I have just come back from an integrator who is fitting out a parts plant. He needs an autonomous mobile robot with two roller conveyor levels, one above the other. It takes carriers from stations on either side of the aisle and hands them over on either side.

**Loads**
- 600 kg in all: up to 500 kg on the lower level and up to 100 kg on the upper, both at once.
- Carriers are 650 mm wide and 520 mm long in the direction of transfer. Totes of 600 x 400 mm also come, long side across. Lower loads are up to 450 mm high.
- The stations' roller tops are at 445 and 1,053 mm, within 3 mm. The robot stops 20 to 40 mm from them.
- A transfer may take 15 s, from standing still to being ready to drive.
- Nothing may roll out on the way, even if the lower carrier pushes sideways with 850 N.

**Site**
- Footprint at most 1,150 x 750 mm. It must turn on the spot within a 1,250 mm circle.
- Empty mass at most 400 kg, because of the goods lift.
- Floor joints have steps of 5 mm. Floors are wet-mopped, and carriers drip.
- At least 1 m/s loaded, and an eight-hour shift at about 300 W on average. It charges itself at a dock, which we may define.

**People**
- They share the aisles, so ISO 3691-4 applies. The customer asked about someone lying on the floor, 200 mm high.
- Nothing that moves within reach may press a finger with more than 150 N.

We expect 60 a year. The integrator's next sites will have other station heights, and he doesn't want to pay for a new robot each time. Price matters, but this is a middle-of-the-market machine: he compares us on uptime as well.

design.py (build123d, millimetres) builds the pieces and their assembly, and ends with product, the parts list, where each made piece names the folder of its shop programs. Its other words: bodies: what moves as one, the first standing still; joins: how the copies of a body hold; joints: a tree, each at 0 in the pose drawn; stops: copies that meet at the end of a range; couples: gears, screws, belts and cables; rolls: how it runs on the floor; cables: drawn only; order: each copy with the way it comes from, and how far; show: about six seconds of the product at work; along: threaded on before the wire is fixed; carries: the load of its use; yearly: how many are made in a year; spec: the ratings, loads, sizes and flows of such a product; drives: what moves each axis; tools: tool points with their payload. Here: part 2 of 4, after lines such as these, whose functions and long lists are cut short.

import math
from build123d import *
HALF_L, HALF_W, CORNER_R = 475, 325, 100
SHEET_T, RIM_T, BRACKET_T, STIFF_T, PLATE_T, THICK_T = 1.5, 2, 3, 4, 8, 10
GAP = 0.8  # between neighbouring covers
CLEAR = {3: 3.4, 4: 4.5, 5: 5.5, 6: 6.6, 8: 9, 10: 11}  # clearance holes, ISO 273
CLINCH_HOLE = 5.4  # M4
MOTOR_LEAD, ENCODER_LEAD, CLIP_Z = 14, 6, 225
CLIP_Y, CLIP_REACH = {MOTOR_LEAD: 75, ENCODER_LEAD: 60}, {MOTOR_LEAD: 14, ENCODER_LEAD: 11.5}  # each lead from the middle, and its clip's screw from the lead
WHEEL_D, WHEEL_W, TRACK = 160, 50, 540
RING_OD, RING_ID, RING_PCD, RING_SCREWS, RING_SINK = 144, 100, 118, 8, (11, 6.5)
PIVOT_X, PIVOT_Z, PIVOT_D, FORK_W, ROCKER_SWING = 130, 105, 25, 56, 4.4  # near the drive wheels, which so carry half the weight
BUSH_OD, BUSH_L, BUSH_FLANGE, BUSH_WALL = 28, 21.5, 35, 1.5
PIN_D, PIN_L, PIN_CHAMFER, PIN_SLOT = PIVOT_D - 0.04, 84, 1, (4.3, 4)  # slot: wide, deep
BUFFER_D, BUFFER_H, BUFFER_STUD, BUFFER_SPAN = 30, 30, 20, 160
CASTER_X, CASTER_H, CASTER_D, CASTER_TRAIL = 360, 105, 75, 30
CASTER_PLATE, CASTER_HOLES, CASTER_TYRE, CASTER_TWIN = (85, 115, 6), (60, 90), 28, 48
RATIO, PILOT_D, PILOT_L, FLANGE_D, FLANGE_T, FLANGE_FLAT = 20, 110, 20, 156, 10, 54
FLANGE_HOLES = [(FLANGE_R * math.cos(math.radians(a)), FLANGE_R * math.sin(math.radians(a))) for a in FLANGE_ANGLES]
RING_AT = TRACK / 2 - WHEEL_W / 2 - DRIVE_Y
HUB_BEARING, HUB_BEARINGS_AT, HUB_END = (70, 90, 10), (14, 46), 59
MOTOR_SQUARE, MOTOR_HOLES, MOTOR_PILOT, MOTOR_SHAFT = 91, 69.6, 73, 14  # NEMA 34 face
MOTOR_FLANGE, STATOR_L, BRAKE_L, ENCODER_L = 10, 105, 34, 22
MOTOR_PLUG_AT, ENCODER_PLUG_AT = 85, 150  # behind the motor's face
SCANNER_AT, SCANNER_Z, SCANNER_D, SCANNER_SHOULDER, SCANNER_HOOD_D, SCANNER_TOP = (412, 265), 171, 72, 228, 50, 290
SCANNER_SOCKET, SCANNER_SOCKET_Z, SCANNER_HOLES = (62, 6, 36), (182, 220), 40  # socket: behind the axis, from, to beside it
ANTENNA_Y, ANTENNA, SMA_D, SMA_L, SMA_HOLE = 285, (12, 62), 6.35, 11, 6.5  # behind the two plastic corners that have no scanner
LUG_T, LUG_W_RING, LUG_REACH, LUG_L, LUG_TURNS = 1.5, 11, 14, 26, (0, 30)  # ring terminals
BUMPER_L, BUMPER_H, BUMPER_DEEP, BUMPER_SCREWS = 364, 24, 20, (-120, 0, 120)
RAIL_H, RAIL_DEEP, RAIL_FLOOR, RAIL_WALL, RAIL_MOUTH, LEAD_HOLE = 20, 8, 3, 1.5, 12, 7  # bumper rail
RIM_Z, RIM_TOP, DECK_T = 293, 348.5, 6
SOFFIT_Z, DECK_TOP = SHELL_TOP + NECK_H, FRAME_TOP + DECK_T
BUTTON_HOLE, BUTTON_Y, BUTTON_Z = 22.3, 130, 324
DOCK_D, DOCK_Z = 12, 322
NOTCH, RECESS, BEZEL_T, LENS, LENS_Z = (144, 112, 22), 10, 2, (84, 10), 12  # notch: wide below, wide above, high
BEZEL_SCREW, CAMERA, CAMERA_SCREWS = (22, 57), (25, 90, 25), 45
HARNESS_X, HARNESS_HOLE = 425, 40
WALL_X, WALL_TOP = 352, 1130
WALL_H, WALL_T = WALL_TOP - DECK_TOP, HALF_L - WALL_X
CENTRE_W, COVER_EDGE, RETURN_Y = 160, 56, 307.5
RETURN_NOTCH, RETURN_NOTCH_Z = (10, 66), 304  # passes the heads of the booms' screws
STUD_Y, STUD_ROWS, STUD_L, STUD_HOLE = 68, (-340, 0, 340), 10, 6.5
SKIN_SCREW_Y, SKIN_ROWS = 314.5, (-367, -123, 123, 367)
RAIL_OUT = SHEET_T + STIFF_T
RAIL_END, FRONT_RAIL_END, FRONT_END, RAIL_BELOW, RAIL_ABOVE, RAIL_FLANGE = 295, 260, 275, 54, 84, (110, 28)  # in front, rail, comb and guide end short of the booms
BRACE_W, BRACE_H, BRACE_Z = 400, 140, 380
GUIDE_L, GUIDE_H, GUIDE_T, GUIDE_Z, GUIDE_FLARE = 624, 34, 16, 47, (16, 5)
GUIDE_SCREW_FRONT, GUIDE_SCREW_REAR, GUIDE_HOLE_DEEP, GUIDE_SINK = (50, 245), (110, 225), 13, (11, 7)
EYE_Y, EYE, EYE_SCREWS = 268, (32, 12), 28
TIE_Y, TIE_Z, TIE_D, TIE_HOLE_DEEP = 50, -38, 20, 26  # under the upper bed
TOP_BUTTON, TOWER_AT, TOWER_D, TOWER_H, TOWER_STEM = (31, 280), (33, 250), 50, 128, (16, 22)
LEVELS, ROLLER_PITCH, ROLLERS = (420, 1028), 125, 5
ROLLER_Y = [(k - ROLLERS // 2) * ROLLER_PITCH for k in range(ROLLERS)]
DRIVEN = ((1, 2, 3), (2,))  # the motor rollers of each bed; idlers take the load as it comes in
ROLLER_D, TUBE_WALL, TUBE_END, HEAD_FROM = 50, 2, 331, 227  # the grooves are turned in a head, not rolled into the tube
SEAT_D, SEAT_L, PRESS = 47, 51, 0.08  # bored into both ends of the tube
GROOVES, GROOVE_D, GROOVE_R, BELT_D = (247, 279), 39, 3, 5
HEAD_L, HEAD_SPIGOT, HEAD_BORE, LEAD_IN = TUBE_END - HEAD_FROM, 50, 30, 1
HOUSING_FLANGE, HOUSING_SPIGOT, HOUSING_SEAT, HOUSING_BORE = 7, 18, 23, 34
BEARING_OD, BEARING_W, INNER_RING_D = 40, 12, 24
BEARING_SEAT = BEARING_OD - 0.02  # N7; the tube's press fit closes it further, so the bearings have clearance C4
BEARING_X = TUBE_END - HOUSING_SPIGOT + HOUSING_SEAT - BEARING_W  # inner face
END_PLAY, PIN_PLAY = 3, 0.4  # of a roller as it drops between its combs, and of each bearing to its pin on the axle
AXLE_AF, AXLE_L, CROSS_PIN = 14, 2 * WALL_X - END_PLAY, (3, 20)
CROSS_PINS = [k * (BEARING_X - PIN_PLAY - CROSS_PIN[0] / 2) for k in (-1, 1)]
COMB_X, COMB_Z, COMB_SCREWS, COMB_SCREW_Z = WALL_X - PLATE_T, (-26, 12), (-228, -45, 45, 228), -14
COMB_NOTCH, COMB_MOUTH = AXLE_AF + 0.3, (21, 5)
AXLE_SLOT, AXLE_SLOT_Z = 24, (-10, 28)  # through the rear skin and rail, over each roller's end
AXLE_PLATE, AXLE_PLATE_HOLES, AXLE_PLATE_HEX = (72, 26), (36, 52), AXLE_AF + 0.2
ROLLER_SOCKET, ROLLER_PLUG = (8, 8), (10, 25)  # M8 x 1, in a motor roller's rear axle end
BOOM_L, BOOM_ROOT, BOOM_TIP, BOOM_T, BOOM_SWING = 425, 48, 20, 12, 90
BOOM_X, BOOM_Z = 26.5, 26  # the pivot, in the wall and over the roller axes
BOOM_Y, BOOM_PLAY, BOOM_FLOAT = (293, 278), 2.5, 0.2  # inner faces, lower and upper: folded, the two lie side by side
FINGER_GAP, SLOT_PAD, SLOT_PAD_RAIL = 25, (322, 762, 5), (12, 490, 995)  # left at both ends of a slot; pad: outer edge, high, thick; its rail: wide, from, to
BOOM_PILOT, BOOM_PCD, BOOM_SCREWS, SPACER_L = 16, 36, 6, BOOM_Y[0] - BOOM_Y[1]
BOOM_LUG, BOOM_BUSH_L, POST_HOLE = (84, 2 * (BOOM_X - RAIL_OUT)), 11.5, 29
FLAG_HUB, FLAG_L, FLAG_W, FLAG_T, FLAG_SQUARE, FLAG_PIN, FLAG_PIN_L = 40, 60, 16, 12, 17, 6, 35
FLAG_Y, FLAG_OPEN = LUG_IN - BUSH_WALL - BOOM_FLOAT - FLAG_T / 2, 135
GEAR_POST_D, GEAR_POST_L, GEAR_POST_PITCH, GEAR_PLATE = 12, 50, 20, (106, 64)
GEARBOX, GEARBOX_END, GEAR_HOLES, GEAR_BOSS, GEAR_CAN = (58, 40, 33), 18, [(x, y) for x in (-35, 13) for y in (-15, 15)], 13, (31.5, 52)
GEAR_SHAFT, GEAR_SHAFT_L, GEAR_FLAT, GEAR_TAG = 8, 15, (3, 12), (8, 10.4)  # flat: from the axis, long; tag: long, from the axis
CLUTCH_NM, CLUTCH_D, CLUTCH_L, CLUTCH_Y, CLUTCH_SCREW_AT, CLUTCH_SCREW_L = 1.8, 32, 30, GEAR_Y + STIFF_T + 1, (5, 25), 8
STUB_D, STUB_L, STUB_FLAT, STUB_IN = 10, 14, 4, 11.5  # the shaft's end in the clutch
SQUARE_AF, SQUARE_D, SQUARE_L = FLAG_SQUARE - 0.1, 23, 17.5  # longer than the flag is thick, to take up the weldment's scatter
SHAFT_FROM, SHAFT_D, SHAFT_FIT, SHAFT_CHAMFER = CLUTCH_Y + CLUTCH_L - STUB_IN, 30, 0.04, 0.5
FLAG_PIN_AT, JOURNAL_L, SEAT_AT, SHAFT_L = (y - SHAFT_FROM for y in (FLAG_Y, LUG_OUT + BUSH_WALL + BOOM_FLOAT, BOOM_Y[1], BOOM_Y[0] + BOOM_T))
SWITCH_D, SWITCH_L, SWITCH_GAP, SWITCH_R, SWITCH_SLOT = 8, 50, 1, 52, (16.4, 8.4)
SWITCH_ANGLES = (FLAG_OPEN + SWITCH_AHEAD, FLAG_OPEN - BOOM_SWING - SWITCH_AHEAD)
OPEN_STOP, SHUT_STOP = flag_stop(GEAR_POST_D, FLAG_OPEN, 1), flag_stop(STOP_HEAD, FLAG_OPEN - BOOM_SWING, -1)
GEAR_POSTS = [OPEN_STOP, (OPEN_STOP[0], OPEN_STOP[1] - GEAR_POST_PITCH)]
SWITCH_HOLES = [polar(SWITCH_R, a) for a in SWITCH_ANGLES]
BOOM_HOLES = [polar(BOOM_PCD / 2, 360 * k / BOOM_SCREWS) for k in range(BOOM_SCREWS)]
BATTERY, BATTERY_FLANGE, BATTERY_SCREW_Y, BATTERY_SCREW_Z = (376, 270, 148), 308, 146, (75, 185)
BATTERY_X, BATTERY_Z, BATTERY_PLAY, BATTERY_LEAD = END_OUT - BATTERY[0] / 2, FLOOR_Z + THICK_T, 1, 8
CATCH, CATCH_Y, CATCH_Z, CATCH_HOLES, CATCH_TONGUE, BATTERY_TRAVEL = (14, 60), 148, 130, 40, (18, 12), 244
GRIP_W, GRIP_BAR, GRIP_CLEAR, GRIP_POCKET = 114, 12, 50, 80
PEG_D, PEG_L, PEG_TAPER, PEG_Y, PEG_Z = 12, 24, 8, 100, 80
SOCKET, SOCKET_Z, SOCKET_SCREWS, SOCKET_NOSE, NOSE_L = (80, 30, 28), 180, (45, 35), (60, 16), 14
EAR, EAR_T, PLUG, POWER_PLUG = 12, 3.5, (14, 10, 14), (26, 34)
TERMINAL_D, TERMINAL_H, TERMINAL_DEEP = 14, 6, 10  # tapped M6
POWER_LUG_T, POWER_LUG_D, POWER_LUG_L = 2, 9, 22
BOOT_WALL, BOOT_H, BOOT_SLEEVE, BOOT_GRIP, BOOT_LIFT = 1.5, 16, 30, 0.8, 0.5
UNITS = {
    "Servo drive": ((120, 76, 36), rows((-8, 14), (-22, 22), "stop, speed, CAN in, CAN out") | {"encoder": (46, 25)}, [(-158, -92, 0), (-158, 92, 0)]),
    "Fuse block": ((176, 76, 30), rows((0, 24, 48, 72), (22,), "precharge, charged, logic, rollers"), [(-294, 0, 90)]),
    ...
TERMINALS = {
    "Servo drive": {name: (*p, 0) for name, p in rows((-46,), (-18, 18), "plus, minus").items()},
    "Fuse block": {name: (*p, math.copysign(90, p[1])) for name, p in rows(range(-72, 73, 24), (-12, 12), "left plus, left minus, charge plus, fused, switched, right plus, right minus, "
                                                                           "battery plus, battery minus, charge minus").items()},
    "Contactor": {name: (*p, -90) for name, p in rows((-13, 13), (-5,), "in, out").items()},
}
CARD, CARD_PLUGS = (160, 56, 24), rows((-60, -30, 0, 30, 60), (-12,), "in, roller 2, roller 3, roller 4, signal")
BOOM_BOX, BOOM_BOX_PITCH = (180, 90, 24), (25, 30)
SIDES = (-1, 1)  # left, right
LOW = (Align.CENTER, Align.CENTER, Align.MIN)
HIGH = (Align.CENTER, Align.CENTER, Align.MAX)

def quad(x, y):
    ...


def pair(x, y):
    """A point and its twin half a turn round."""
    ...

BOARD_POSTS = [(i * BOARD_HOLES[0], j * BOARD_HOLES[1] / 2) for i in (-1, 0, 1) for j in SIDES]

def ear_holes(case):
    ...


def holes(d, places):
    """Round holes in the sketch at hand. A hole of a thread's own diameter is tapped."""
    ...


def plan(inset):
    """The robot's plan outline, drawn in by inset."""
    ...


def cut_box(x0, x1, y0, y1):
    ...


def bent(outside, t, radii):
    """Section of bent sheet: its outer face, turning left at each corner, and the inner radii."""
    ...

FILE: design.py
def make_brace():
    """Joins the posts at half height, and carries the board behind or the booms' controller in front."""
    with BuildPart() as brace:
        with BuildSketch():
            RectangleRounded(BRACE_W, BRACE_H, 5)
            holes(3, BOARD_POSTS)
            holes(4, ear_holes(BOOM_BOX))
        extrude(amount=STIFF_T)
    return brace.part


def guide_screws(rear):
    return [j * y for y in (GUIDE_SCREW_REAR if rear else GUIDE_SCREW_FRONT) for j in SIDES]


def eyes(rear):
    """A load sensor looks across each end of a bed from behind, and one across its middle from the front."""
    return [j * EYE_Y for j in SIDES] if rear else [0]


def axle_slots(z, mode):
    """A motor roller's plug passes here, and can rise with it out of the comb."""
    low, high = AXLE_SLOT_Z
    with Locations(*[(y, z + (low + high) / 2) for y in ROLLER_Y]):
        RectangleRounded(AXLE_SLOT, high - low, 6, mode=mode)


def roller_rail(rear):
    """The origin is on its inner face, at the middle roller's axis."""
    end, relief = RAIL_END if rear else FRONT_RAIL_END, 2 * STIFF_T + 2
    with BuildPart() as rail:
        extrude(Plane.XZ * bent([(RAIL_FLANGE[1], RAIL_ABOVE), (0, RAIL_ABOVE), (0, -RAIL_BELOW)], STIFF_T, [STIFF_T]), end, both=True)
        with BuildSketch(Plane.YZ):
            with Locations(*[(j * (RAIL_FLANGE[0] / 2 + end / 2), RAIL_ABOVE) for j in SIDES]):  # the flange stops short of posts and boom motors
                Rectangle(end, 2 * relief)
        extrude(amount=RAIL_FLANGE[1], mode=Mode.SUBTRACT)
        with BuildSketch(Plane.YZ):
            with Locations(*[(y, COMB_SCREW_Z) for y in COMB_SCREWS], *[(j * TIE_Y, TIE_Z) for j in SIDES]):
                Circle(CLEAR[8] / 2)
            with Locations(*[(y, GUIDE_Z) for y in guide_screws(rear)]):
                Circle((CLEAR[6] if rear else 6) / 2)
            with Locations(*[(y, GUIDE_Z) for y in eyes(rear)]):
                SlotOverall(EYE[0] + 1, EYE[1] + 1)
                with Locations(*pair(0, EYE_SCREWS / 2)):
                    Circle(1.5)
            if rear:
                with Locations(*[(y, GUIDE_Z) for y, _ in ear_holes(CARD)]):
                    Circle(2)
                axle_slots(0, Mode.ADD)
            else:
                with Locations(*[(y, 0) for y in ROLLER_Y]):
                    Circle(3)
        extrude(amount=STIFF_T, mode=Mode.SUBTRACT)
    return rail.part


def make_front_rail():
    return roller_rail(False)


def make_rear_rail():
    return roller_rail(True)


# ---- Wall covers: their origins lie at half the wall's height ----
SKIN_SCREWS = [(j * SKIN_SCREW_Y, z) for j in SIDES for z in SKIN_ROWS]
STUDS = [(j * STUD_Y, z) for j in SIDES for z in STUD_ROWS]
WALL_MID = DECK_TOP + WALL_H / 2


def boom_slots(sides):
    """Where the booms swing through; both ends leave a finger free."""
    for level, y, fold in zip(LEVELS, BOOM_Y, (1, -1)):
        z = level + BOOM_Z - WALL_MID
        for j in sides:
            cut_box(j * (y - BOOM_PLAY), j * (y + BOOM_T + BOOM_PLAY), z - fold * (BOOM_ROOT / 2 + FINGER_GAP), z + fold * (BOOM_L + FINGER_GAP))


def wall_skin(rear):
    with BuildPart() as skin:
        with BuildSketch(Plane.YZ):
            RectangleRounded(2 * (HALF_W - SHEET_T), WALL_H, 2)
            holes(CLEAR[4], SKIN_SCREWS)
            holes(CLEAR[8], [(j * TIE_Y, LEVELS[1] + TIE_Z - WALL_MID) for j in SIDES])
            for level in LEVELS:
                z = level - WALL_MID
                holes(CLEAR[8], [(y, z + COMB_SCREW_Z) for y in COMB_SCREWS])
                holes(CLEAR[6], [(y, z + GUIDE_Z) for y in guide_screws(rear)])
                with Locations(*[(y, z + GUIDE_Z) for y in eyes(rear)]):
                    SlotOverall(EYE[0] + 1, EYE[1] + 1, mode=Mode.SUBTRACT)
                if rear:
                    holes(CLEAR[5], [(y, z + GUIDE_Z) for y, _ in ear_holes(CARD)])  # for screws' tips, behind the guide
                    axle_slots(z, Mode.SUBTRACT)
            if not rear:
                holes(CLEAR[6], [(y, level - WALL_MID) for y in ROLLER_Y for level in LEVELS])
                boom_slots(SIDES)
        extrude(amount=SHEET_T)
    return skin.part


def make_wall_skin():
    return wall_skin(True)


def make_front_skin():
    """The booms swing out through its slots."""
    return wall_skin(False)


def make_slot_pad():
    """Soft edging round the slots of one side, stuck on the front skin."""
    (outer, high, thick), (wide, foot, head), inner = SLOT_PAD, SLOT_PAD_RAIL, BOOM_Y[1] - BOOM_PLAY
    with BuildPart() as pad:
        with BuildSketch():
            with Locations((inner, 0)):
                Rectangle(outer - inner, high, align=(Align.MIN, Align.CENTER))
            with Locations((inner, foot - WALL_MID)):  # between the lower guide and the upper comb
                Rectangle(wide, head - foot, align=(Align.MAX, Align.MIN))
            boom_slots([1])
            holes(CLEAR[8], [(SKIN_SCREW_Y, z) for z in SKIN_ROWS])  # for the heads of the skin's screws
        extrude(amount=thick / 2, both=True)
    return pad.part


def make_wall_cover():
    """One rolled corner of a wall; turned upside down it is the other."""
    line = [(WALL_T, COVER_EDGE), (WALL_T, HALF_W), (SHEET_T, HALF_W), (SHEET_T, RETURN_Y)]
    with BuildPart() as cover:
        extrude(bent(line, SHEET_T, [CORNER_R - SHEET_T, SHEET_T]), WALL_H / 2, both=True)
        with BuildSketch(Plane.YZ.offset(WALL_T)):
            with Locations(*[(STUD_Y, z) for z in STUD_ROWS]):
                Circle(STUD_HOLE / 2)
        extrude(amount=-SHEET_T, mode=Mode.SUBTRACT)
        with BuildSketch(Plane.YZ.offset(SHEET_T)):  # for clinch nuts
            with Locations(*[(SKIN_SCREW_Y, z) for z in SKIN_ROWS]):
                Circle(CLINCH_HOLE / 2)
            with Locations(*[(RETURN_Y, k * RETURN_NOTCH_Z) for k in SIDES]):
                RectangleRounded(*RETURN_NOTCH, 3)
        extrude(amount=SHEET_T, mode=Mode.SUBTRACT)
    return cover.part


def make_centre_panel():
    """Closes the harness way between a wall's two covers and joins them, by studs welded to its back."""
    with BuildPart() as panel:
        with BuildSketch(Plane.YZ):
            RectangleRounded(CENTRE_W, WALL_H - 2, 2)
        extrude(amount=SHEET_T)
    return panel.part


def wall_cap(d, places):
    with BuildPart() as cap:
        with BuildSketch() as outline:
            with Locations((-WALL_X, 0)):
                plan(SHEET_T)
            cut_box(-2 * HALF_L, SHEET_T, -HALF_W, HALF_W)
            for j in SIDES:  # room of the covers' return flanges
                cut_box(0, 2 * SHEET_T, j * (RETURN_Y - GAP), j * HALF_W)
            fillet([v for v in outline.vertices() if v.X < 3 * SHEET_T and abs(v.Y) > SKIN_SCREW_Y], 2)
            holes(d, places)
        extrude(amount=-BRACKET_T)
    return cap.part


TOP_BUTTONS = [(TOP_BUTTON[0], j * TOP_BUTTON[1]) for j in SIDES]


def make_front_cap():
    return wall_cap(BUTTON_HOLE, TOP_BUTTONS)


def make_rear_cap():
    return wall_cap(TOWER_STEM[0] + 0.5, [TOWER_AT])


# ---- Roller beds ----
def guide(rear):
    """A tote guide with flared ends, which also keeps the rollers in their combs; its back is at x = 0. The front one unscrews from the bed, to free them."""
    end, (flare_l, flare_t) = GUIDE_L / 2 if rear else FRONT_END, GUIDE_FLARE
    screws = [(y, 0) for y in guide_screws(rear)]
    with BuildPart() as bar:
        with BuildSketch():
            Polygon((0, -end), (0, end), (flare_t - GUIDE_T, end), (-GUIDE_T, end - flare_l), (-GUIDE_T, flare_l - end), (flare_t - GUIDE_T, -end), align=None)
        extrude(amount=GUIDE_H / 2, both=True)
        with BuildSketch(Plane.YZ), Locations(*[(y, 0) for y in eyes(rear)]):
            SlotOverall(*EYE)
        extrude(amount=-GUIDE_T, mode=Mode.SUBTRACT)
        if rear:
            with BuildSketch(Plane.YZ), Locations(*screws):
                Circle(3)
            extrude(amount=-GUIDE_HOLE_DEEP, mode=Mode.SUBTRACT)
        else:
            with Locations(Plane((-GUIDE_T, 0, 0), (0, 1, 0), (-1, 0, 0))), Locations(*screws):
                CounterBoreHole(CLEAR[6] / 2, GUIDE_SINK[0] / 2, GUIDE_SINK[1])
    return bar.part


def make_front_guide():
    return guide(False)


def make_rear_guide():
    return guide(True)


def make_roller_comb():
    """The rollers drop into its notches, each axle onto two of its flats. The origin is on its back, at the middle roller's axis."""
    (low, high), (mouth, flare), half = COMB_Z, COMB_MOUTH, COMB_NOTCH / 2
    seat = -AXLE_AF / math.sqrt(3)
    side = [(half, seat + half * math.tan(math.radians(30))), (half, high - flare), (mouth / 2, high)]
    with BuildPart() as comb:
        with BuildSketch(Plane.YZ):
            with Locations((0, (low + high) / 2)):
                RectangleRounded(2 * FRONT_END, high - low, 4)
            with Locations(*[(y, 0) for y in ROLLER_Y]):
                Polygon((0, seat), *side, *[(-y, z) for y, z in side[::-1]], align=None, mode=Mode.SUBTRACT)
            holes(8, [(y, COMB_SCREW_Z) for y in COMB_SCREWS])
            holes(4, [(ROLLER_Y[k] + (-y if ROLLER_Y[k] < 0 else y), 0) for k in DRIVEN[0] for y in AXLE_PLATE_HOLES])
        extrude(amount=-PLATE_T)
    return comb.part


def make_cross_tie():
    with BuildPart() as tie:
        Cylinder(TIE_D / 2, 2 * WALL_X)
        with Locations((0, 0, -WALL_X), (0, 0, WALL_X)):
            Cylinder(4, 2 * TIE_HOLE_DEEP, mode=Mode.SUBTRACT)
    return tie.part


def make_roller_tube():
    with BuildPart() as tube:
        Cylinder(ROLLER_D / 2, TUBE_END + HEAD_FROM, align=LOW)
        Hole(ROLLER_D / 2 - TUBE_WALL)
        with Locations((0, 0, 0), (0, 0, TUBE_END + HEAD_FROM)):
            Cylinder(SEAT_D / 2, 2 * SEAT_L, mode=Mode.SUBTRACT)
    return tube.part


def belt_grooves(origin):
    """Both belt grooves, cut into the turned section at hand."""
    with Locations(*[(GROOVE_D / 2 + 2 * GROOVE_R, x - origin) for x in GROOVES]):
        SlotOverall(4 * GROOVE_R, 2 * GROOVE_R, mode=Mode.SUBTRACT)


def spigot(length):
    """Outline of an end that is pressed into a tube, from its tip to its shoulder at z = 0."""
    r = (SEAT_D + PRESS) / 2
    return [(r - LEAD_IN / 2, -length), (r, LEAD_IN - length), (r, 0), (ROLLER_D / 2, 0)]


HEAD_SEAT = HEAD_L - HOUSING_SPIGOT - 1


def make_groove_head():
    with BuildPart() as head:
        with BuildSketch(Plane.XZ):
            Polygon((HEAD_BORE / 2, -HEAD_SPIGOT), *spigot(HEAD_SPIGOT), (ROLLER_D / 2, HEAD_L), (SEAT_D / 2, HEAD_L), (SEAT_D / 2, HEAD_SEAT), (HEAD_BORE / 2, HEAD_SEAT), align=None)
            belt_grooves(HEAD_FROM)
        revolve(axis=Axis.Z)
    return head.part


def make_bearing_housing():
    r, seat = ROLLER_D / 2, HOUSING_SEAT - HOUSING_SPIGOT
    with BuildPart() as housing:
        with BuildSketch(Plane.XZ):
            Polygon(*spigot(HOUSING_SPIGOT), (r, HOUSING_FLANGE - LEAD_IN), (r - LEAD_IN, HOUSING_FLANGE), (HOUSING_BORE / 2, HOUSING_FLANGE), (HOUSING_BORE / 2, seat),
                    (BEARING_SEAT / 2, seat), (BEARING_SEAT / 2, LEAD_IN - HOUSING_SPIGOT), (BEARING_SEAT / 2 + LEAD_IN, -HOUSING_SPIGOT), align=None)
        revolve(axis=Axis.Z)
    return housing.part


def make_roller_axle():
    tip, end = AXLE_AF / 2 - LEAD_IN / 2, AXLE_L / 2
    with BuildPart() as axle:
        with BuildSketch():
            RegularPolygon(AXLE_AF / 2, 6, major_radius=False)
        extrude(amount=end, both=True)
        with BuildSketch(Plane.XZ):
            for k in SIDES:
                Polygon((tip, k * end), (2 * tip, k * end), (2 * tip, k * (end - tip)), align=None)
        revolve(axis=Axis.Z, mode=Mode.SUBTRACT)
        with Locations(*[(0, 0, z) for z in CROSS_PINS]):
            Cylinder(CROSS_PIN[0] / 2, 2 * AXLE_AF, rotation=(90, 0, 0), mode=Mode.SUBTRACT)
    return axle.part


def make_axle_plate():
    """Takes a motor roller's torque into the comb."""
    with BuildPart() as plate:
        with BuildSketch():
            with Locations(((AXLE_PLATE[0] - AXLE_PLATE[1]) / 2, 0)):
                RectangleRounded(*AXLE_PLATE, 5)
            RegularPolygon(AXLE_PLATE_HEX / 2, 6, major_radius=False, rotation=90, mode=Mode.SUBTRACT)
            holes(CLEAR[4], [(x, 0) for x in AXLE_PLATE_HOLES])
        extrude(amount=BRACKET_T)
    return plate.part


# ---- Load stops: each origin is on the pivot; x points along the folded boom, and y into the wall, away from the bed ----
def make_boom():
    """Shut, its straight edge is on top."""
    r = BOOM_ROOT / 2
    with BuildPart() as boom:
        with BuildSketch() as outline:
            Polygon((0, -r), (BOOM_L, r - BOOM_TIP), (BOOM_L, r), (0, r), align=None)
            fillet(outline.vertices().group_by(Axis.X)[-1], 8)
            Circle(r)
            holes(BOOM_PILOT, [(0, 0)])
            holes(CLEAR[5], BOOM_HOLES)
        extrude(amount=BOOM_T / 2, both=True)
    return boom.part


def make_boom_spacer():
    """Lies under a lower boom and on an upper one, so that all four have the same shaft and screws."""
    with BuildPart() as spacer:
        rod(BOOM_ROOT, 0, SPACER_L)
        Hole(BOOM_PILOT / 2)
        chamfer(spacer.edges().filter_by(GeomType.CIRCLE), SHAFT_CHAMFER)
        with Locations(*BOOM_HOLES):
            Hole(CLEAR[5] / 2)
    return spacer.part


def shaft_steps():
    """The boom shaft from its inner end, each diameter with the place where it ends: stub, square, journal, body, flange and pilot."""
    return [(STUB_D - SHAFT_FIT, STUB_L), (SQUARE_D, STUB_L + SQUARE_L), (PIN_D, JOURNAL_L), (SHAFT_D, SEAT_AT - BOOM_T), (BOOM_ROOT, SEAT_AT), (BOOM_PILOT - SHAFT_FIT, SHAFT_L)]


def make_boom_shaft():
    """Runs in two bushes. Its stub sits in the clutch, its square is pinned in the flag, and the boom is screwed to its flange."""
    steps = shaft_steps()
    starts = [0] + [end for _, end in steps]
    with BuildPart() as shaft:
        for (d, end), start in zip(steps, starts):
            rod(d, start, end)
        lead_ins = [(d, z) for (d, _), z in zip(steps[:3], starts)] + steps[-1:]
        chamfer(shaft.edges().filter_by(GeomType.CIRCLE).filter_by(lambda e: any(math.dist((2 * e.radius, e.arc_center.Z), place) < 0.01 for place in lead_ins)), SHAFT_CHAMFER)
        with BuildSketch():
            Circle(SHAFT_D / 2)
            Rectangle(SQUARE_AF, SQUARE_AF, mode=Mode.SUBTRACT)
        extrude(amount=STUB_L + SQUARE_L, mode=Mode.SUBTRACT)
        with Locations((STUB_FLAT, 0, 0)):
            Box(STUB_D, STUB_D, STUB_L, align=(Align.MIN, Align.CENTER, Align.MIN), mode=Mode.SUBTRACT)
        with Locations(*[(y, x) for x, y in BOOM_HOLES]):
            rod(5, SEAT_AT - BOOM_T, SEAT_AT, Mode.SUBTRACT)
        with Locations(Location((0, 0, FLAG_PIN_AT), (0, 90, 0))):
            Hole(FLAG_PIN / 2)
    return shaft.part


def make_boom_lug():
    """The inner one of a pair carries the gear plate's pillars and the stop screw."""
    with BuildPart() as lug:
        with BuildSketch():
            RectangleRounded(*BOOM_LUG, 4)
            holes(BUSH_OD, [(0, 0)])
            holes(6, GEAR_POSTS)
            holes(8, [SHUT_STOP])
        extrude(amount=THICK_T / 2, both=True)
    return lug.part


def make_boom_flag():
    """Meets a stop at each end of the swing, and shows both ends to the switches. It slides on the shaft's square, and is set against a feeler gauge to give the shaft its end float.
    Drilled and pinned there, it bears a load's push on the boom against the inner bush; the clutch is tightened with the flag drawn against that bush."""
    with BuildPart() as flag:
        with BuildSketch():
            Circle(FLAG_HUB / 2)
            with PolarLocations(FLAG_L / 2, 1, FLAG_OPEN):
                RectangleRounded(FLAG_L, FLAG_W, 3)
            Rectangle(FLAG_SQUARE, FLAG_SQUARE, mode=Mode.SUBTRACT)
        extrude(amount=FLAG_T / 2, both=True)
        with BuildSketch(Plane.XZ):
            Circle(FLAG_PIN / 2)
        extrude(amount=FLAG_HUB / 2, both=True, mode=Mode.SUBTRACT)
    return flag.part


def make_gear_plate():
    """Carries the gear motor, and both switches in slots; its screws are tightened once the motor has found its place in the clutch."""
    with BuildPart() as plate:
        with BuildSketch():
            with Locations((0, (GEAR_PLATE[1] - GEARBOX[1]) / 2)):
                RectangleRounded(*GEAR_PLATE, 5)
            holes(GEAR_BOSS + 1, [(0, 0)])
            holes(CLEAR[4], [(-x, y) for x, y in GEAR_HOLES])
            holes(CLEAR[6], GEAR_POSTS)
            with Locations(*[Location(place, angle + 90) for place, angle in zip(SWITCH_HOLES, SWITCH_ANGLES)]):
                SlotOverall(*SWITCH_SLOT, mode=Mode.SUBTRACT)
        extrude(amount=STIFF_T / 2, both=True)
    return plate.part


# ---- Bought: drive unit, with z outward along the axle ----
MOTOR_BOLTS = quad(MOTOR_HOLES / 2, MOTOR_HOLES / 2)


def rod(d, z0, z1, mode=Mode.ADD):
    """A round from z0 to z1, added to the part at hand or taken from it."""
    with Locations((0, 0, (z0 + z1) / 2)):
        Cylinder(d / 2, abs(z1 - z0), mode=mode)


def plugs(places):
    """Keyed plugs in their sockets, standing on the part at hand."""
    with Locations(*places):
        Box(PLUG[0], PLUG[1], PLUG[2] / 2, align=LOW)
        Box(PLUG[0] - 3, PLUG[1] - 2, PLUG[2], align=LOW)
        with Locations((0, PLUG[1] / 2, 0)):
            Box(4, 3, PLUG[2] - 4, align=LOW)


def power_plug(place):
    """Round motor plug, keyed and screwed, with four power contacts and two for the brake."""
    d, high = POWER_PLUG
    with Locations(place):
        rod(d, 0, high - 12)
        rod(d - 6, 0, high)


def terminals(places):
    """Screw terminals, standing on the part at hand."""
    with Locations(*places):
        rod(TERMINAL_D, 0, TERMINAL_H)
        rod(6, TERMINAL_H - TERMINAL_DEEP, TERMINAL_H, Mode.SUBTRACT)


def make_reducer_housing():
    with BuildPart() as housing:
        with BuildSketch():
            Circle(FLANGE_D / 2)
            cut_box(-FLANGE_D, FLANGE_D, -FLANGE_D, -FLANGE_FLAT)
            holes(8, FLANGE_HOLES)
        extrude(amount=FLANGE_T)
        rod(PILOT_D - 0.04, -PILOT_L, 0)
        chamfer(housing.edges().group_by(Axis.Z)[0], 1)
        rod(HUB_BEARING[0], FLANGE_T, HUB_END - 1)
        rod(MOTOR_PILOT, -PILOT_L, 4 - PILOT_L, Mode.SUBTRACT)
        rod(20, -PILOT_L, HUB_END, Mode.SUBTRACT)
        rod(31, 7.8 - PILOT_L, HUB_END, Mode.SUBTRACT)
        with Locations(*MOTOR_BOLTS):
            rod(6, -PILOT_L, 14 - PILOT_L, Mode.SUBTRACT)
    return housing.part


def make_reducer_sun():
    with BuildPart() as sun:
        rod(30.8, 8 - PILOT_L, 22)
        rod(14, 22, HUB_END - 0.5)
        rod(MOTOR_SHAFT, -PILOT_L, 16, Mode.SUBTRACT)
        with Locations((0, MOTOR_SHAFT / 2, 16)):
            Box(5, 4.6, 16 + PILOT_L, align=HIGH, mode=Mode.SUBTRACT)
    return sun.part


def make_reducer_hub():
    with BuildPart() as hub:
        with BuildSketch(Plane.XY.offset(RING_AT)):
            Circle(RING_PCD / 2 + 6)
            with PolarLocations(RING_PCD / 2, RING_SCREWS):
                Circle(3, mode=Mode.SUBTRACT)
        extrude(amount=FLANGE_T + 1 - RING_AT)
        rod(RING_ID - 0.04, RING_AT, RING_AT + WHEEL_W - 2)
        chamfer(hub.edges().group_by(Axis.Z)[-1], 1)
        rod(HUB_BEARING[1], 0, HUB_END, Mode.SUBTRACT)
    return hub.part


def sleeve(outer, inner, length):
    with BuildPart() as ring:
        rod(outer, 0, length)
        Hole(inner / 2)
    return ring.part


def make_hub_inner_ring():
    bore, outer, wide = HUB_BEARING
    return sleeve((bore + outer) / 2 - 0.1, bore, wide)


def make_hub_outer_ring():
    bore, outer, wide = HUB_BEARING
    return sleeve(outer, (bore + outer) / 2 + 0.1, wide)


def motor_section():
    """The motor's square, fluted at the corners for its screws."""
    Rectangle(MOTOR_SQUARE, MOTOR_SQUARE)
    with Locations(*quad(MOTOR_SQUARE / 2, MOTOR_SQUARE / 2)):
        RectangleRounded(35, 35, 6, mode=Mode.SUBTRACT)


def make_motor_stator():
    with BuildPart() as stator:
        with BuildSketch():
            RectangleRounded(MOTOR_SQUARE, MOTOR_SQUARE, 10)
            holes(CLEAR[6], MOTOR_BOLTS)
        extrude(amount=-MOTOR_FLANGE)
        with BuildSketch(Plane.XY.offset(-MOTOR_FLANGE)):
            motor_section()
        extrude(amount=MOTOR_FLANGE - STATOR_L)
        rod(MOTOR_PILOT - 0.04, 0, 3)
        rod(50, 10 - STATOR_L, -MOTOR_FLANGE - 5, Mode.SUBTRACT)
        Hole(MOTOR_SHAFT / 2 + 0.05)
        power_plug(Location((0, MOTOR_SQUARE / 2, -MOTOR_PLUG_AT), (-90, 0, 0)))
    return stator.part


def make_motor_rotor():
    with BuildPart() as rotor:
        rod(MOTOR_SHAFT, -ENCODER_PLUG_AT, 34)
        rod(49, 10.2 - STATOR_L, -MOTOR_FLANGE - 5.2)
        with Locations((0, MOTOR_SHAFT / 2, 8)):  # key, DIN 6885
            Box(5, 4, 22, align=LOW)
    return rotor.part


def make_motor_brake():
    with BuildPart() as brake:
        with BuildSketch(Plane.XY.offset(-STATOR_L)):
            motor_section()
        extrude(amount=-BRAKE_L)
        Hole(MOTOR_SHAFT / 2 + 0.5)
    return brake.part


ENCODER_D = 76


def make_motor_encoder():
    back = STATOR_L + BRAKE_L
    with BuildPart() as encoder:
        rod(ENCODER_D, -back - ENCODER_L, -back)
        fillet(encoder.edges().group_by(Axis.Z)[0], 4)
        rod(MOTOR_SHAFT + 1, -ENCODER_PLUG_AT - 1, -back, Mode.SUBTRACT)
        plugs([Location((0, ENCODER_D / 2 - 1, -ENCODER_PLUG_AT), (-90, 0, 0))])
    return encoder.part


def flanged_bush(length):
    with BuildPart() as bush:
        rod(BUSH_OD, BUSH_WALL - length, 0)
        chamfer(bush.edges().group_by(Axis.Z)[0], 0.4)
        rod(BUSH_FLANGE, 0, BUSH_WALL)
        Hole(PIVOT_D / 2)
    return bush.part


def make_buffer_stud():
    with BuildPart() as stud:
        rod(BUFFER_D, -2, 0)
        rod(8, 0, BUFFER_STUD)
    return stud.part


def make_buffer_rubber():
    with BuildPart() as rubber:
        rod(BUFFER_D, -BUFFER_H, -2)
    return rubber.part


# ---- Bought: twin-wheel caster, hanging from z = 0 ----
CASTER_AXLE = (-CASTER_TRAIL, 0, CASTER_D / 2 - CASTER_H)


def make_caster_plate():
    with BuildPart() as plate:
        with BuildSketch():
            RectangleRounded(*CASTER_PLATE[:2], 10)
            holes(CLEAR[8], quad(CASTER_HOLES[0] / 2, CASTER_HOLES[1] / 2))
        extrude(amount=-CASTER_PLATE[2])
        rod(76, -20, -CASTER_PLATE[2])
        rod(60.2, -17, -7, Mode.SUBTRACT)  # race of the swivel bearing
        rod(50.2, -20, -7, Mode.SUBTRACT)
    return plate.part

def make_caster_fork():
    x, _, z = CASTER_AXLE
    with BuildPart() as fork:
        rod(60, -16.9, -7.1)
        rod(50, -21, -16.9)
        rod(70, -27, -20.5)
        with BuildSketch(Plane.XZ):
            Polygon((x - 10, z - 10), (x + 12, z - 10), (26, -27), (-30, -27), align=None)
        extrude(amount=(CASTER_TWIN - CASTER_TYRE) / 2 - 0.3, both=True)
        with Locations(Location(CASTER_AXLE, (90, 0, 0)), Location(CASTER_AXLE, (-90, 0, 0))):
            rod(15, 0, (CASTER_TWIN + CASTER_TYRE) / 2)
            rod(22, (CASTER_TWIN + CASTER_TYRE) / 2 - 3.8, (CASTER_TWIN + CASTER_TYRE) / 2)
    return fork.part


def make_caster_wheel():
    with BuildPart() as wheel:
        Cylinder(CASTER_D / 2, CASTER_TYRE)
        fillet(wheel.edges().filter_by(GeomType.CIRCLE), 3)
        rod(50, CASTER_TYRE / 2 - 4, CASTER_TYRE / 2, Mode.SUBTRACT)
        Hole(7.55)
    return wheel.part


# ---- Bought: conveyor parts ----
def make_bearing_outer_ring():
    return sleeve(BEARING_OD, INNER_RING_D + 0.2, BEARING_W)


ROLLER_END = COMB_X - END_PLAY / 2
INNER_RING_L = ROLLER_END - BEARING_X
MOTOR_ROLLER_BORE = ROLLER_D - 2 * TUBE_WALL


def make_bearing_inner_ring():
    with BuildPart() as ring:
        with BuildSketch():
            Circle(INNER_RING_D / 2)
            RegularPolygon(AXLE_AF / 2 + 0.05, 6, major_radius=False, mode=Mode.SUBTRACT)
        extrude(amount=INNER_RING_L)
    return ring.part


def make_motor_roller_tube():
    with BuildPart() as tube:
        with BuildSketch(Plane.XZ):
            r, waist = MOTOR_ROLLER_BORE / 2, GROOVE_D / 2 - TUBE_WALL
            Polygon((r, -TUBE_END), (ROLLER_D / 2, -TUBE_END), (ROLLER_D / 2, TUBE_END), (r, TUBE_END), (r, GROOVES[1] + 12), (waist, GROOVES[1] + 6), (waist, GROOVES[0] - 6), (r, GROOVES[0] - 12), align=None)
            belt_grooves(0)
        revolve(axis=Axis.Z)
    return tube.part


def make_motor_roller_cap():
    with BuildPart() as cap:
        rod(ROLLER_D, 0, HOUSING_FLANGE)
        chamfer(cap.edges().group_by(Axis.Z)[-1], LEAD_IN)
        rod(MOTOR_ROLLER_BORE, -HOUSING_SPIGOT, 0)
        Hole(INNER_RING_D / 2 + 0.05)
    return cap.part


def make_motor_roller_drive():
    """What stands still: both axle ends, and brake, motor and gear between them."""
    with BuildPart() as drive:
        with BuildSketch():
            RegularPolygon(AXLE_AF / 2, 6, major_radius=False)
        extrude(amount=AXLE_L / 2, both=True)
        rod(INNER_RING_D, -ROLLER_END, ROLLER_END - BRACKET_T)
        rod(40, 170, 225)  # brake and Hall sensors
        rod(MOTOR_ROLLER_BORE - 2, 50, 170)  # motor
        rod(MOTOR_ROLLER_BORE - 1, -30, 50)  # planetary gear
        rod(ROLLER_SOCKET[0], AXLE_L / 2 - ROLLER_SOCKET[1] - 1, AXLE_L / 2, Mode.SUBTRACT)
    return drive.part


def make_roller_plug():
    """Screwed into the axle from behind the rail, once the roller lies in its combs."""
    with BuildPart() as plug:
        rod(ROLLER_PLUG[0], 0, ROLLER_PLUG[1])
        chamfer(plug.edges().group_by(Axis.Z)[-1], 1.5)
        rod(ROLLER_SOCKET[0], -ROLLER_SOCKET[1], 0)
    return plug.part


def make_belt():
    r = (GROOVE_D + BELT_D) / 2
    with BuildPart() as belt:
        with BuildLine() as middle:
            Line((r, 0), (r, ROLLER_PITCH))
            ThreePointArc((r, ROLLER_PITCH), (0, ROLLER_PITCH + r), (-r, ROLLER_PITCH))
            Line((-r, ROLLER_PITCH), (-r, 0))
            ThreePointArc((-r, 0), (0, -r), (r, 0))
        with BuildSketch(Plane.XZ):
            with Locations((r, 0)):
                Circle(BELT_D / 2)
        sweep(path=middle.wire())
    return belt.part


EYE_BODY, EYE_FLANGE = 22, 3


def make_load_sensor():
    """Its flange lies on the rail at z = 0, and its nose reaches through to the guide's face."""
    with BuildPart() as sensor:
        with BuildSketch():
            RectangleRounded(EYE[0] + 4, EYE_SCREWS + 10, 3)
            holes(CLEAR[3], pair(0, EYE_SCREWS / 2))
        extrude(amount=EYE_FLANGE)
        Box(EYE[0], EYE[1] + 4, EYE_BODY, align=LOW)
        plugs([(0, 0, EYE_BODY)])
        with BuildSketch():
            SlotOverall(EYE[0] - 1.2, EYE[1] - 1.2)
        extrude(amount=0.5 - RAIL_OUT - GUIDE_T)
    return sensor.part


# Worm gear motor of a boom: its face is at z = 0, and its motor lies at -x
GEAR_BACK = GEARBOX_END - GEARBOX[0] - GEAR_CAN[1]


def make_boom_gearbox():
    with BuildPart() as gearbox:
        with BuildSketch(), Locations((GEARBOX_END, 0)):
            RectangleRounded(*GEARBOX[:2], 3, align=(Align.MAX, Align.CENTER))
        extrude(amount=-GEARBOX[2])
        rod(GEAR_BOSS, 0, 1)
        Hole(GEAR_SHAFT / 2 + 0.05)
        with Locations(*GEAR_HOLES):
            rod(4, -6, 0, Mode.SUBTRACT)
    return gearbox.part


def make_boom_motor():
    d, length = GEAR_CAN
    with BuildPart() as motor:
        with Locations(Location((GEAR_BACK, 0, -GEARBOX[2] / 2), (0, 90, 0))):
            rod(d, 0, length)
            fillet(motor.edges().group_by(Axis.X)[0], 1.5)
            rod(0.4 * d, -2.4, 0)  # rear bearing
    return motor.part


def make_boom_motor_tags():
    with BuildPart() as tags:
        with Locations(*[(GEAR_BACK - GEAR_TAG[0] / 2, j * GEAR_TAG[1], -GEARBOX[2] / 2) for j in SIDES]):
            Box(GEAR_TAG[0], 0.5, 2.8)
    return tags.part


def make_boom_gear_shaft():
    with BuildPart() as shaft:
        rod(GEAR_SHAFT, -GEARBOX[2], GEAR_SHAFT_L)
        chamfer(shaft.edges().filter_by(GeomType.CIRCLE), 0.4)
        with Locations((GEAR_FLAT[0], 0, GEAR_SHAFT_L)):
            Box(GEAR_SHAFT, GEAR_SHAFT, GEAR_FLAT[1], align=(Align.MIN, Align.CENTER, Align.MAX), mode=Mode.SUBTRACT)
    return shaft.part


# Slip clutch of a boom: its hub sits on the gear motor's shaft at z = 0; the linings and disc springs inside its drum are not drawn
CLUTCH_BOSS, CLUTCH_BOSS_L, CLUTCH_CORE = (2 * (GEAR_FLAT[0] + CLUTCH_SCREW_L), 2 * (STUB_FLAT + CLUTCH_SCREW_L)), 9, (18, 16)


def set_screw_hole(z):
    with Locations(Location((0, 0, z), (0, 90, 0))):
        rod(4, 0, CLUTCH_D, Mode.SUBTRACT)


def make_clutch_hub():
    with BuildPart() as hub:
        rod(CLUTCH_BOSS[0], 0, CLUTCH_BOSS_L)
        rod(CLUTCH_CORE[0], 0, CLUTCH_CORE[1])
        Hole(GEAR_SHAFT / 2 + 0.01)
        set_screw_hole(CLUTCH_SCREW_AT[0])
    return hub.part


def make_clutch_drum():
    with BuildPart() as drum:
        rod(CLUTCH_D, CLUTCH_BOSS_L, CLUTCH_L - CLUTCH_BOSS_L)
        rod(CLUTCH_BOSS[1], CLUTCH_BOSS_L, CLUTCH_L)
        rod(CLUTCH_CORE[0], 0, CLUTCH_CORE[1], Mode.SUBTRACT)
        Hole(STUB_D / 2)
        set_screw_hole(CLUTCH_SCREW_AT[1])
    return drum.part


def make_boom_switch():
    """Its sensing face is at z = 0."""
    with BuildPart() as switch:
        rod(SWITCH_D, 5 - SWITCH_L, 0)
        chamfer(switch.edges().group_by(Axis.Z)[-1], 0.5)
        rod(SWITCH_D - 2, -SWITCH_L, 0)
    return switch.part


# ---- Bought: sensors and controls; a panel's face is at z = 0 ----
def make_scanner():
    """The origin is the middle of its underside."""
    reach, near, far = SCANNER_SOCKET
    with BuildPart() as scanner:
        rod(SCANNER_D, 0, SCANNER_SHOULDER - SCANNER_Z)
        chamfer(scanner.edges().group_by(Axis.Z)[-1], 6)
        rod(SCANNER_HOOD_D, 0, SCANNER_TOP - SCANNER_Z)
        fillet(scanner.edges().group_by(Axis.Z)[-1], 3)
        with Locations((0, near, SCANNER_SOCKET_Z[0] - SCANNER_Z)):
            Box(reach, far - near - 1, SCANNER_SOCKET_Z[1] - SCANNER_SOCKET_Z[0], align=(Align.MAX, Align.MIN, Align.MIN))
        with GridLocations(SCANNER_HOLES, 0, 2, 1):
            rod(5, 0, 10, Mode.SUBTRACT)
    return scanner.part


def make_camera():
    with BuildPart() as camera:
        with BuildSketch(Plane.YZ):
            RectangleRounded(CAMERA[1], CAMERA[2], 5, align=(Align.CENTER, Align.MIN))
        extrude(amount=CAMERA[0] / 2, both=True)
        with BuildSketch(Plane.YZ.offset(-CAMERA[0] / 2)):
            with Locations((0, RIM_Z + LENS_Z - SOFFIT_Z - BRACKET_T)):
                SlotOverall(LENS[0] - 0.6, LENS[1] - 0.6)
        extrude(amount=-BEZEL_T)
        with GridLocations(0, CAMERA_SCREWS, 1, 2):
            rod(3, 0, 7, Mode.SUBTRACT)
        plugs([Location((CAMERA[0] / 2, 30, CAMERA[2] / 2 + 2), (0, 90, 0))])
    return camera.part


def make_bumper_edge():
    """Hollow rubber switching edge; its foot is a little wider than the rail's groove."""
    with BuildPart() as edge:
        with BuildSketch(Plane.XZ):
            with Locations(((RAIL_DEEP + BUMPER_DEEP) / 2, 0)):
                RectangleRounded(BUMPER_DEEP - RAIL_DEEP, BUMPER_H, 5)
            with Locations((RAIL_FLOOR, 0)):
                Rectangle(RAIL_DEEP, RAIL_MOUTH - 0.4, align=(Align.MIN, Align.CENTER))
                Rectangle(RAIL_DEEP - RAIL_WALL - RAIL_FLOOR, RAIL_H - 2 * RAIL_WALL + 0.3, align=(Align.MIN, Align.CENTER))
                Rectangle(5.2, 8.4, mode=Mode.SUBTRACT)  # room of the screws' heads
        extrude(amount=BUMPER_L / 2, both=True)
        with Locations(((RAIL_DEEP + BUMPER_DEEP) / 2, 0)):
            Box(6, BUMPER_L - 10, BUMPER_H - 10, mode=Mode.SUBTRACT)
    return edge.part


COLLAR_D, COLLAR_H, BUTTON_THREAD, BUTTON_DEEP, BLOCK_GRIP, MUSHROOM_D, MUSHROOM_TOP = 29.5, 12, 16, 47, 6, 40, 31


def make_stop_button_body():
    with BuildPart() as body:
        rod(COLLAR_D, 0, COLLAR_H)
        fillet(body.edges().group_by(Axis.Z)[-1], 1.2)
        rod(22, -BUTTON_THREAD, 0)
        rod(18.2, COLLAR_H - 7, COLLAR_H, Mode.SUBTRACT)
    return body.part


def make_stop_button_head():
    with BuildPart() as head:
        rod(MUSHROOM_D, COLLAR_H + 6, MUSHROOM_TOP)
        fillet(head.edges().group_by(Axis.Z)[-1], 5)
        chamfer(head.edges().group_by(Axis.Z)[0], 4)
        rod(18, COLLAR_H - 2, COLLAR_H + 6)
    return head.part


def make_push_button():
    with BuildPart() as button:
        rod(COLLAR_D, 0, 5)
        chamfer(button.edges().group_by(Axis.Z)[-1], 1.5)
        rod(22, -BUTTON_THREAD, 0)
        rod(22, 4, 5, Mode.SUBTRACT)
    return button.part


def make_isolator_knob():
    with BuildPart() as knob:
        rod(MUSHROOM_D, 0, 6)
        Box(MUSHROOM_D - 4, 9, 22, align=LOW)
        fillet(knob.edges().group_by(Axis.Z)[-1], 2)
        rod(22, -BUTTON_THREAD, 0)
    return knob.part


def contact_block(wide, high, studs=()):
    with BuildPart() as block:
        rod(COLLAR_D, -BUTTON_THREAD - 6, BLOCK_GRIP - BUTTON_THREAD)  # threaded collar
        rod(22, -BUTTON_THREAD, 0, Mode.SUBTRACT)
        with Locations((0, 0, -BUTTON_DEEP)):
            Box(wide, high, BUTTON_DEEP - BUTTON_THREAD - 6, align=LOW)
        if studs:
            terminals(studs)
    return block.part


def make_button_contacts():
    return contact_block(38, 20)


ISOLATOR_TERMINALS = [Location((j * 13, 7, -BUTTON_DEEP), (180, 0, 90)) for j in SIDES]


def make_isolator_contacts():
    return contact_block(50, 40, ISOLATOR_TERMINALS)


SERVICE_DEEP = 36


def make_service_socket():
    with BuildPart() as socket:
        rod(COLLAR_D, 0, 3)
        rod(COLLAR_D - 4, 3, 10)  # dust cap
        fillet(socket.edges().group_by(Axis.Z)[-1], 1.5)
        rod(22, -BUTTON_THREAD, 0)
        rod(18, -SERVICE_DEEP, 0)
    return socket.part


def make_antenna():
    """Hangs under its bracket, by its SMA socket."""
    d, length = ANTENNA
    with BuildPart() as antenna:
        rod(d, -length, 0)
        fillet(antenna.edges().group_by(Axis.Z)[0], 4)
        rod(SMA_D, 0, SMA_L)
    return antenna.part


def nut(d, across, high):
    with BuildPart() as ring:
        with BuildSketch():
            RegularPolygon(across / 2, 6, major_radius=False)
            Circle(d / 2, mode=Mode.SUBTRACT)
        extrude(amount=high)
    return ring.part


DOCK_L = 35


def make_docking_sensor():
    with BuildPart() as sensor:
        rod(DOCK_D + 4, 0, 2)
        chamfer(sensor.edges().group_by(Axis.Z)[-1], 1)
        rod(DOCK_D, -DOCK_L, 0)
    return sensor.part


TOWER_THREAD = 16


def make_tower_lamp():
    with BuildPart() as lamp:
        rod(TOWER_D, TOWER_STEM[1], TOWER_STEM[1] + TOWER_H)
        fillet(lamp.edges().filter_by(GeomType.CIRCLE), 3)
    return lamp.part


def make_tower_stem():
    d, high = TOWER_STEM
    with BuildPart() as stem:
        rod(d + 6, 0, 3)
        rod(d, -TOWER_THREAD, 0)
        rod(d - 3, 0, high)
        with Locations((0, 0, high)):
            Cone(d / 2 - 1.5, d / 2 + 6, 7, align=HIGH)
    return stem.part


# ---- Bought: electric units ----
SOCKET_PLUG = Location((0, SOCKET[1] / 2, SOCKET[2] - 12), (-90, 0, 0))  # CAN
SOCKET_TERMINALS = [SOCKET_PLUG * Rot(0, 0, turn) * Pos(26, 0) for turn in (0, 180)]  # plus, minus


def make_battery():
    """A drawer: tapered pegs lead its contact nose in; it has a grip behind to draw it, and one on top to lift it. The origin is the middle of its underside."""
    # Plus, minus and CAN are pins in the nose, and sleeves in the socket; they are not drawn
    length, wide, high = BATTERY
    groove, back, bar = CATCH_Y - CATCH_TONGUE[0] - 1, length / 2 + BRACKET_T, GRIP_BAR + 7
    with BuildPart() as battery:
        Box(*BATTERY, align=LOW)
        chamfer(battery.edges().group_by(Axis.X)[0], BATTERY_LEAD)
        with Locations(*[(length / 2, j * wide / 2, CATCH_Z - BATTERY_Z) for j in SIDES]):
            Box(2 * BATTERY_TRAVEL, wide - 2 * groove, CATCH_TONGUE[1] + 2, mode=Mode.SUBTRACT)
        with BuildSketch(Plane.YZ.offset(length / 2)):
            RectangleRounded(BATTERY_FLANGE, high, 4, align=(Align.CENTER, Align.MIN))
            holes(CLEAR[6], [(j * BATTERY_SCREW_Y, z - BATTERY_Z) for j in SIDES for z in BATTERY_SCREW_Z])
            with Locations(*[(j * BATTERY_FLANGE / 2, CATCH_Z - BATTERY_Z) for j in SIDES]):
                Rectangle(BATTERY_FLANGE - 2 * groove, CATCH[1] + 4, mode=Mode.SUBTRACT)
        extrude(amount=BRACKET_T)
        for face, deep in ((Plane.YZ.offset(back).shift_origin((back, 0, high / 2)), GRIP_CLEAR + GRIP_BAR - bar), (Plane((0, 0, high), (0, 1, 0)), GRIP_CLEAR + GRIP_BAR)):
            with BuildSketch(face):
                RectangleRounded(GRIP_W, GRIP_POCKET, 10)
            extrude(amount=-deep, mode=Mode.SUBTRACT)
        with Locations(*[(back, j * (GRIP_W + GRIP_BAR) / 2, high / 2) for j in SIDES]):
            Box(bar, GRIP_BAR, GRIP_BAR + 4, align=(Align.MIN, Align.CENTER, Align.CENTER))
        with Locations((back + bar - GRIP_BAR / 2 - 0.5, 0, high / 2), (0, 0, high - GRIP_BAR / 2 - 0.5)):
            Cylinder(GRIP_BAR / 2, GRIP_W, rotation=(90, 0, 0))
        with BuildSketch(Plane.YZ.offset(-length / 2)), Locations((0, SOCKET_Z - BATTERY_Z)):
            RectangleRounded(*SOCKET_NOSE, 4)
        extrude(amount=-NOSE_L)
        chamfer(battery.edges().group_by(Axis.X)[0], 2)
        with Locations(*[Location((-length / 2, j * PEG_Y, PEG_Z - BATTERY_Z), (0, -90, 0)) for j in SIDES]):
            rod(PEG_D, 0, PEG_L - PEG_TAPER)
            with Locations((0, 0, PEG_L)):
                Cone(PEG_D / 2, PEG_D / 4, PEG_TAPER, align=HIGH)
    return battery.part


def make_battery_socket():
    """Its flange lies on the bulkhead at z = 0, and its mouth reaches through the window."""
    wide, high, deep = SOCKET
    y, rise = SOCKET_SCREWS
    with BuildPart() as socket:
        with BuildSketch():
            with Locations((0, high / 2)):
                RectangleRounded(2 * y + 20, rise + 10 - high / 2, 4, align=(Align.CENTER, Align.MIN))
            holes(CLEAR[4], [(j * y, rise) for j in SIDES])
        extrude(amount=EAR_T)
        with Locations((0, 0, -PLATE_T)):
            Box(wide, high, deep + PLATE_T, align=LOW)
        with BuildSketch(Plane.XY.offset(-PLATE_T)):
            RectangleRounded(*SOCKET_NOSE, 4)
        extrude(amount=NOSE_L, mode=Mode.SUBTRACT)
        plugs([SOCKET_PLUG])
        terminals(SOCKET_TERMINALS)
    return socket.part


def cased_unit(case, sockets, studs=(), motor=None, fins=0, drum=False):
    """An electric unit with a fixing ear at each end, its plugs and terminals on top, and cooling fins along both sides."""
    length, wide, high = case
    with BuildPart() as unit:
        with BuildSketch():
            RectangleRounded(length + 2 * EAR, wide, 4)
            holes(CLEAR[4], ear_holes(case))
        extrude(amount=EAR_T)
        with BuildSketch():
            if drum:
                Circle(wide / 2 - 1)
            else:
                RectangleRounded(length, wide, 3)
        extrude(amount=high)
        if fins:
            with Locations((0, 0, EAR_T)), GridLocations((length - 12) / fins, wide, fins, 2):
                Box(4, 10, high, align=LOW, mode=Mode.SUBTRACT)
        plugs([(x, y, high) for x, y in sockets])
        if studs:
            terminals(studs)
        if motor:
            power_plug((*motor, high))
    return unit.part


def unit_terminals(name):
    return {label: Location((x, y, UNITS[name][0][2]), turn) for label, (x, y, turn) in TERMINALS.get(name, {}).items()}


def make_unit(name, **looks):
    case, sockets, _ = UNITS[name]
    return cased_unit(case, sockets.values(), list(unit_terminals(name).values()), **looks)


def make_distribution_block():
    """A blade fuse stands beside each outlet."""
    case, sockets, _ = UNITS["Distribution block"]
    with BuildPart() as block:
        add(make_unit("Distribution block"))
        with Locations(*[(x / 2, y, case[2]) for x, y in sockets.values() if x]):
            Box(4, 11, 9, align=LOW)
    return block.part


def make_boom_controller():
    """Seven plugs for each bed; between them the safety controller's, the trunk, the logic supply and the motor supply."""
    across, up = BOOM_BOX_PITCH
    return cased_unit(BOOM_BOX, [(k * across, row * up) for row in (-1, 0, 1) for k in (range(-3, 4) if row else (-2, 0, 1, 2))])


def ring_terminal(screw, t, barrel, length):
    """Angled, with its barrel upright beside the screw."""
    with BuildPart() as lug:
        with BuildSketch():
            with Locations((LUG_REACH / 2, 0)):
                SlotCenterToCenter(LUG_REACH, screw + 6)
            Circle(screw / 2 + 0.15, mode=Mode.SUBTRACT)
        extrude(amount=t)
        with Locations((LUG_REACH, 0)):
            rod(barrel, 0, length)
    return lug.part


def make_terminal_boot():
    """Covers terminal, lug and screw; it is stretched over the terminal and the lug's barrel."""
    room = TERMINAL_D - BOOT_GRIP
    with BuildPart() as boot:
        with Locations((LUG_REACH, 0)):
            rod(POWER_LUG_D + 2 * BOOT_WALL, 0, BOOT_SLEEVE)
        for wide, high, mode in ((room + 2 * BOOT_WALL, BOOT_H, Mode.ADD), (room, BOOT_H - BOOT_WALL, Mode.SUBTRACT)):
            with BuildSketch(), Locations((LUG_REACH / 2, 0)):
                SlotCenterToCenter(LUG_REACH, wide)
            extrude(amount=high, mode=mode)
        with Locations((LUG_REACH, 0)):
            Hole((POWER_LUG_D - BOOT_GRIP) / 2)
    return boot.part


def make_grommet():
    hole, panel, lip = HARNESS_HOLE, DECK_T, 4
    with BuildPart() as ring:
        rod(hole + 2 * lip, -panel - 2.2, 2.2)
        fillet(ring.edges().filter_by(GeomType.CIRCLE), 1)
        rod(hole + 2 * lip + 1, -panel, 0, Mode.SUBTRACT)
        rod(hole, -panel, 0)
        Hole(hole / 2 - lip)
    return ring.part


CLIP_W, CLIP_T, CLIP_LINER, CLIP_LEGS = 12, 0.8, 1.5, 1.8


def clip_band(d):
    """P-clip: its lower leg lies on z = 0, the lead runs along y, the screw is at +x."""
    r, bend, screw = d / 2 + CLIP_LINER + CLIP_T / 2, 1.5 + CLIP_T / 2, CLIP_REACH[d]
    middle, upper, end = r + CLIP_T / 2, CLIP_LEGS - CLIP_T / 2, screw + 6
    fall = math.degrees(math.asin((middle - upper - bend) / (r + bend)))
    knee = (r + bend) * math.cos(math.radians(fall))
    with BuildPart() as band:
        with BuildLine(Plane.XZ) as path:
            Line((end, CLIP_T / 2), (0, CLIP_T / 2))
            CenterArc((0, middle), r, -90, -270 - fall)
            CenterArc((knee, upper + bend), bend, 180 - fall, 90 + fall)
            Line((knee, upper), (end, upper))
        with BuildSketch(Plane((end, 0, CLIP_T / 2), (0, 1, 0), (-1, 0, 0))):
            Rectangle(CLIP_W, CLIP_T)
        sweep(path=path.line)
        with Locations((screw, 0)):
            Cylinder(2.65, 10, mode=Mode.SUBTRACT)
        fillet(band.edges().filter_by(Axis.Z).group_by(Axis.X)[-1], 0.4 * CLIP_W)
    return band.part


def clip_liner(d):
    run, arc = {ENCODER_LEAD: (4, 275), MOTOR_LEAD: (6.5, 292)}[d]
    with BuildPart() as liner:
        with BuildSketch(Plane.YZ) as channel:
            with Locations((0, CLIP_LINER / 2)):
                Rectangle(CLIP_W + 2.4, 2 * CLIP_T + CLIP_LINER)
            with Locations((0, CLIP_T / 2)):
                Rectangle(CLIP_W + 0.1, CLIP_T + 0.1, mode=Mode.SUBTRACT)
            with Locations((0, -0.5)):
                Rectangle(CLIP_W - 4, 1.2, mode=Mode.SUBTRACT)
        extrude(amount=run)
        revolve(channel.sketch, axis=Axis((0, 0, d / 2 + CLIP_LINER + CLIP_T), (0, 1, 0)), revolution_arc=arc)
        split(bisect_by=Plane.XY)
    return liner.part


def lead_bush(hole, length, bore):
    """Push-in rubber bush; it lines the way of a bumper lead."""
    with BuildPart() as bush:
        rod(hole + 4, -1.5, 0)
        rod(hole + 0.2, 0, length)
        Hole(bore / 2)
    return bush.part


# ---- Bought: fasteners ----
def cap_screw(d, length):
    """ISO 4762."""
    head, key = {3: (5.5, 2.5), 4: (7, 3), 5: (8.5, 4), 6: (10, 5), 8: (13, 6), 10: (16, 8)}[d]
    with BuildPart() as screw:
        rod(head, 0, d)
        chamfer(screw.edges().group_by(Axis.Z)[-1], d / 10)
        rod(d, -length, 0)
        chamfer(screw.edges().group_by(Axis.Z)[0], min(0.12 * d, 0.6))
        with BuildSketch(Plane.XY.offset(d)):
            RegularPolygon(key / 2, 6, major_radius=False)
        extrude(amount=-0.55 * d, mode=Mode.SUBTRACT)
    return screw.part


def button_screw(d, length):
    """ISO 7380."""
    head, key = {3: (5.7, 2), 4: (7.6, 2.5), 5: (9.5, 3), 6: (10.5, 4), 10: (17.5, 6)}[d]
    high, tip = 0.55 * d, min(0.12 * d, 0.6)
    with BuildPart() as screw:
        with BuildSketch(Plane.XZ):
            with BuildLine():
                Polyline((0.6 * key, high), (0, high), (0, -length), (d / 2 - tip, -length), (d / 2, tip - length), (d / 2, 0), (head / 2, 0), (head / 2, 0.15 * high))
                RadiusArc((head / 2, 0.15 * high), (0.6 * key, high), -0.7 * head)
            make_face()
        revolve(axis=Axis.Z)
        with BuildSketch(Plane.XY.offset(high)):
            RegularPolygon(key / 2, 6, major_radius=False)
        extrude(amount=-0.6 * high, mode=Mode.SUBTRACT)
    return screw.part


def set_screw(d, length):
    """ISO 4026."""
    with BuildPart() as screw:
        rod(d, -length, 0)
        chamfer(screw.edges().group_by(Axis.Z)[0], 0.12 * d)
        with BuildSketch():
            RegularPolygon(d / 4, 6, major_radius=False)
        extrude(amount=-0.6 * d, mode=Mode.SUBTRACT)
    return screw.part


def standoff(d, across, length, stud):
    with BuildPart() as post:
        with BuildSketch():
            RegularPolygon(across / 2, 6, major_radius=False)
        extrude(amount=length)
        rod(d, -stud, 0)
        rod(d, length - 2.2 * d, length, Mode.SUBTRACT)
    return post.part


def round_standoff(d, across, length, stud):
    """With two spanner flats near its tapped end."""
    with BuildPart() as post:
        rod(across, 0, length)
        with Locations(*[(j * across, 0, 0.6 * length) for j in SIDES]):
            Box(across + 2, across, across, mode=Mode.SUBTRACT)
        rod(d, -stud, 0)
        rod(d, length - 2.2 * d, length, Mode.SUBTRACT)
    return post.part


def spring_pin(d, length, wall):
    """ISO 8752, as fitted; it is sold half a millimetre over its hole."""
    with BuildPart() as pin:
        rod(d, -length, 0)
        chamfer(pin.edges().filter_by(GeomType.CIRCLE), wall, wall / 2)
        Hole(d / 2 - wall)
        with Locations((0, -d / 2, 0)):
            Box(0.12 * d, d, length, align=HIGH, mode=Mode.SUBTRACT)
    return pin.part


def make_clinch_nut():
    with BuildPart() as clinch:
        rod(7.9, 0, 2)
        rod(CLINCH_HOLE, -0.9, 0)
        Hole(2)
    return clinch.part


def make_stud():
    with BuildPart() as stud:
        rod(5.5, 0, 0.8)
        rod(4, 0, STUD_L)
        chamfer(stud.edges().group_by(Axis.Z)[-1], 0.5)
    return stud.part


def make_flange_nut():
    with BuildPart() as flanged:
        add(nut(4, 7, 4.6))
        rod(10, 0, 1)
        Hole(2)
    return flanged.part
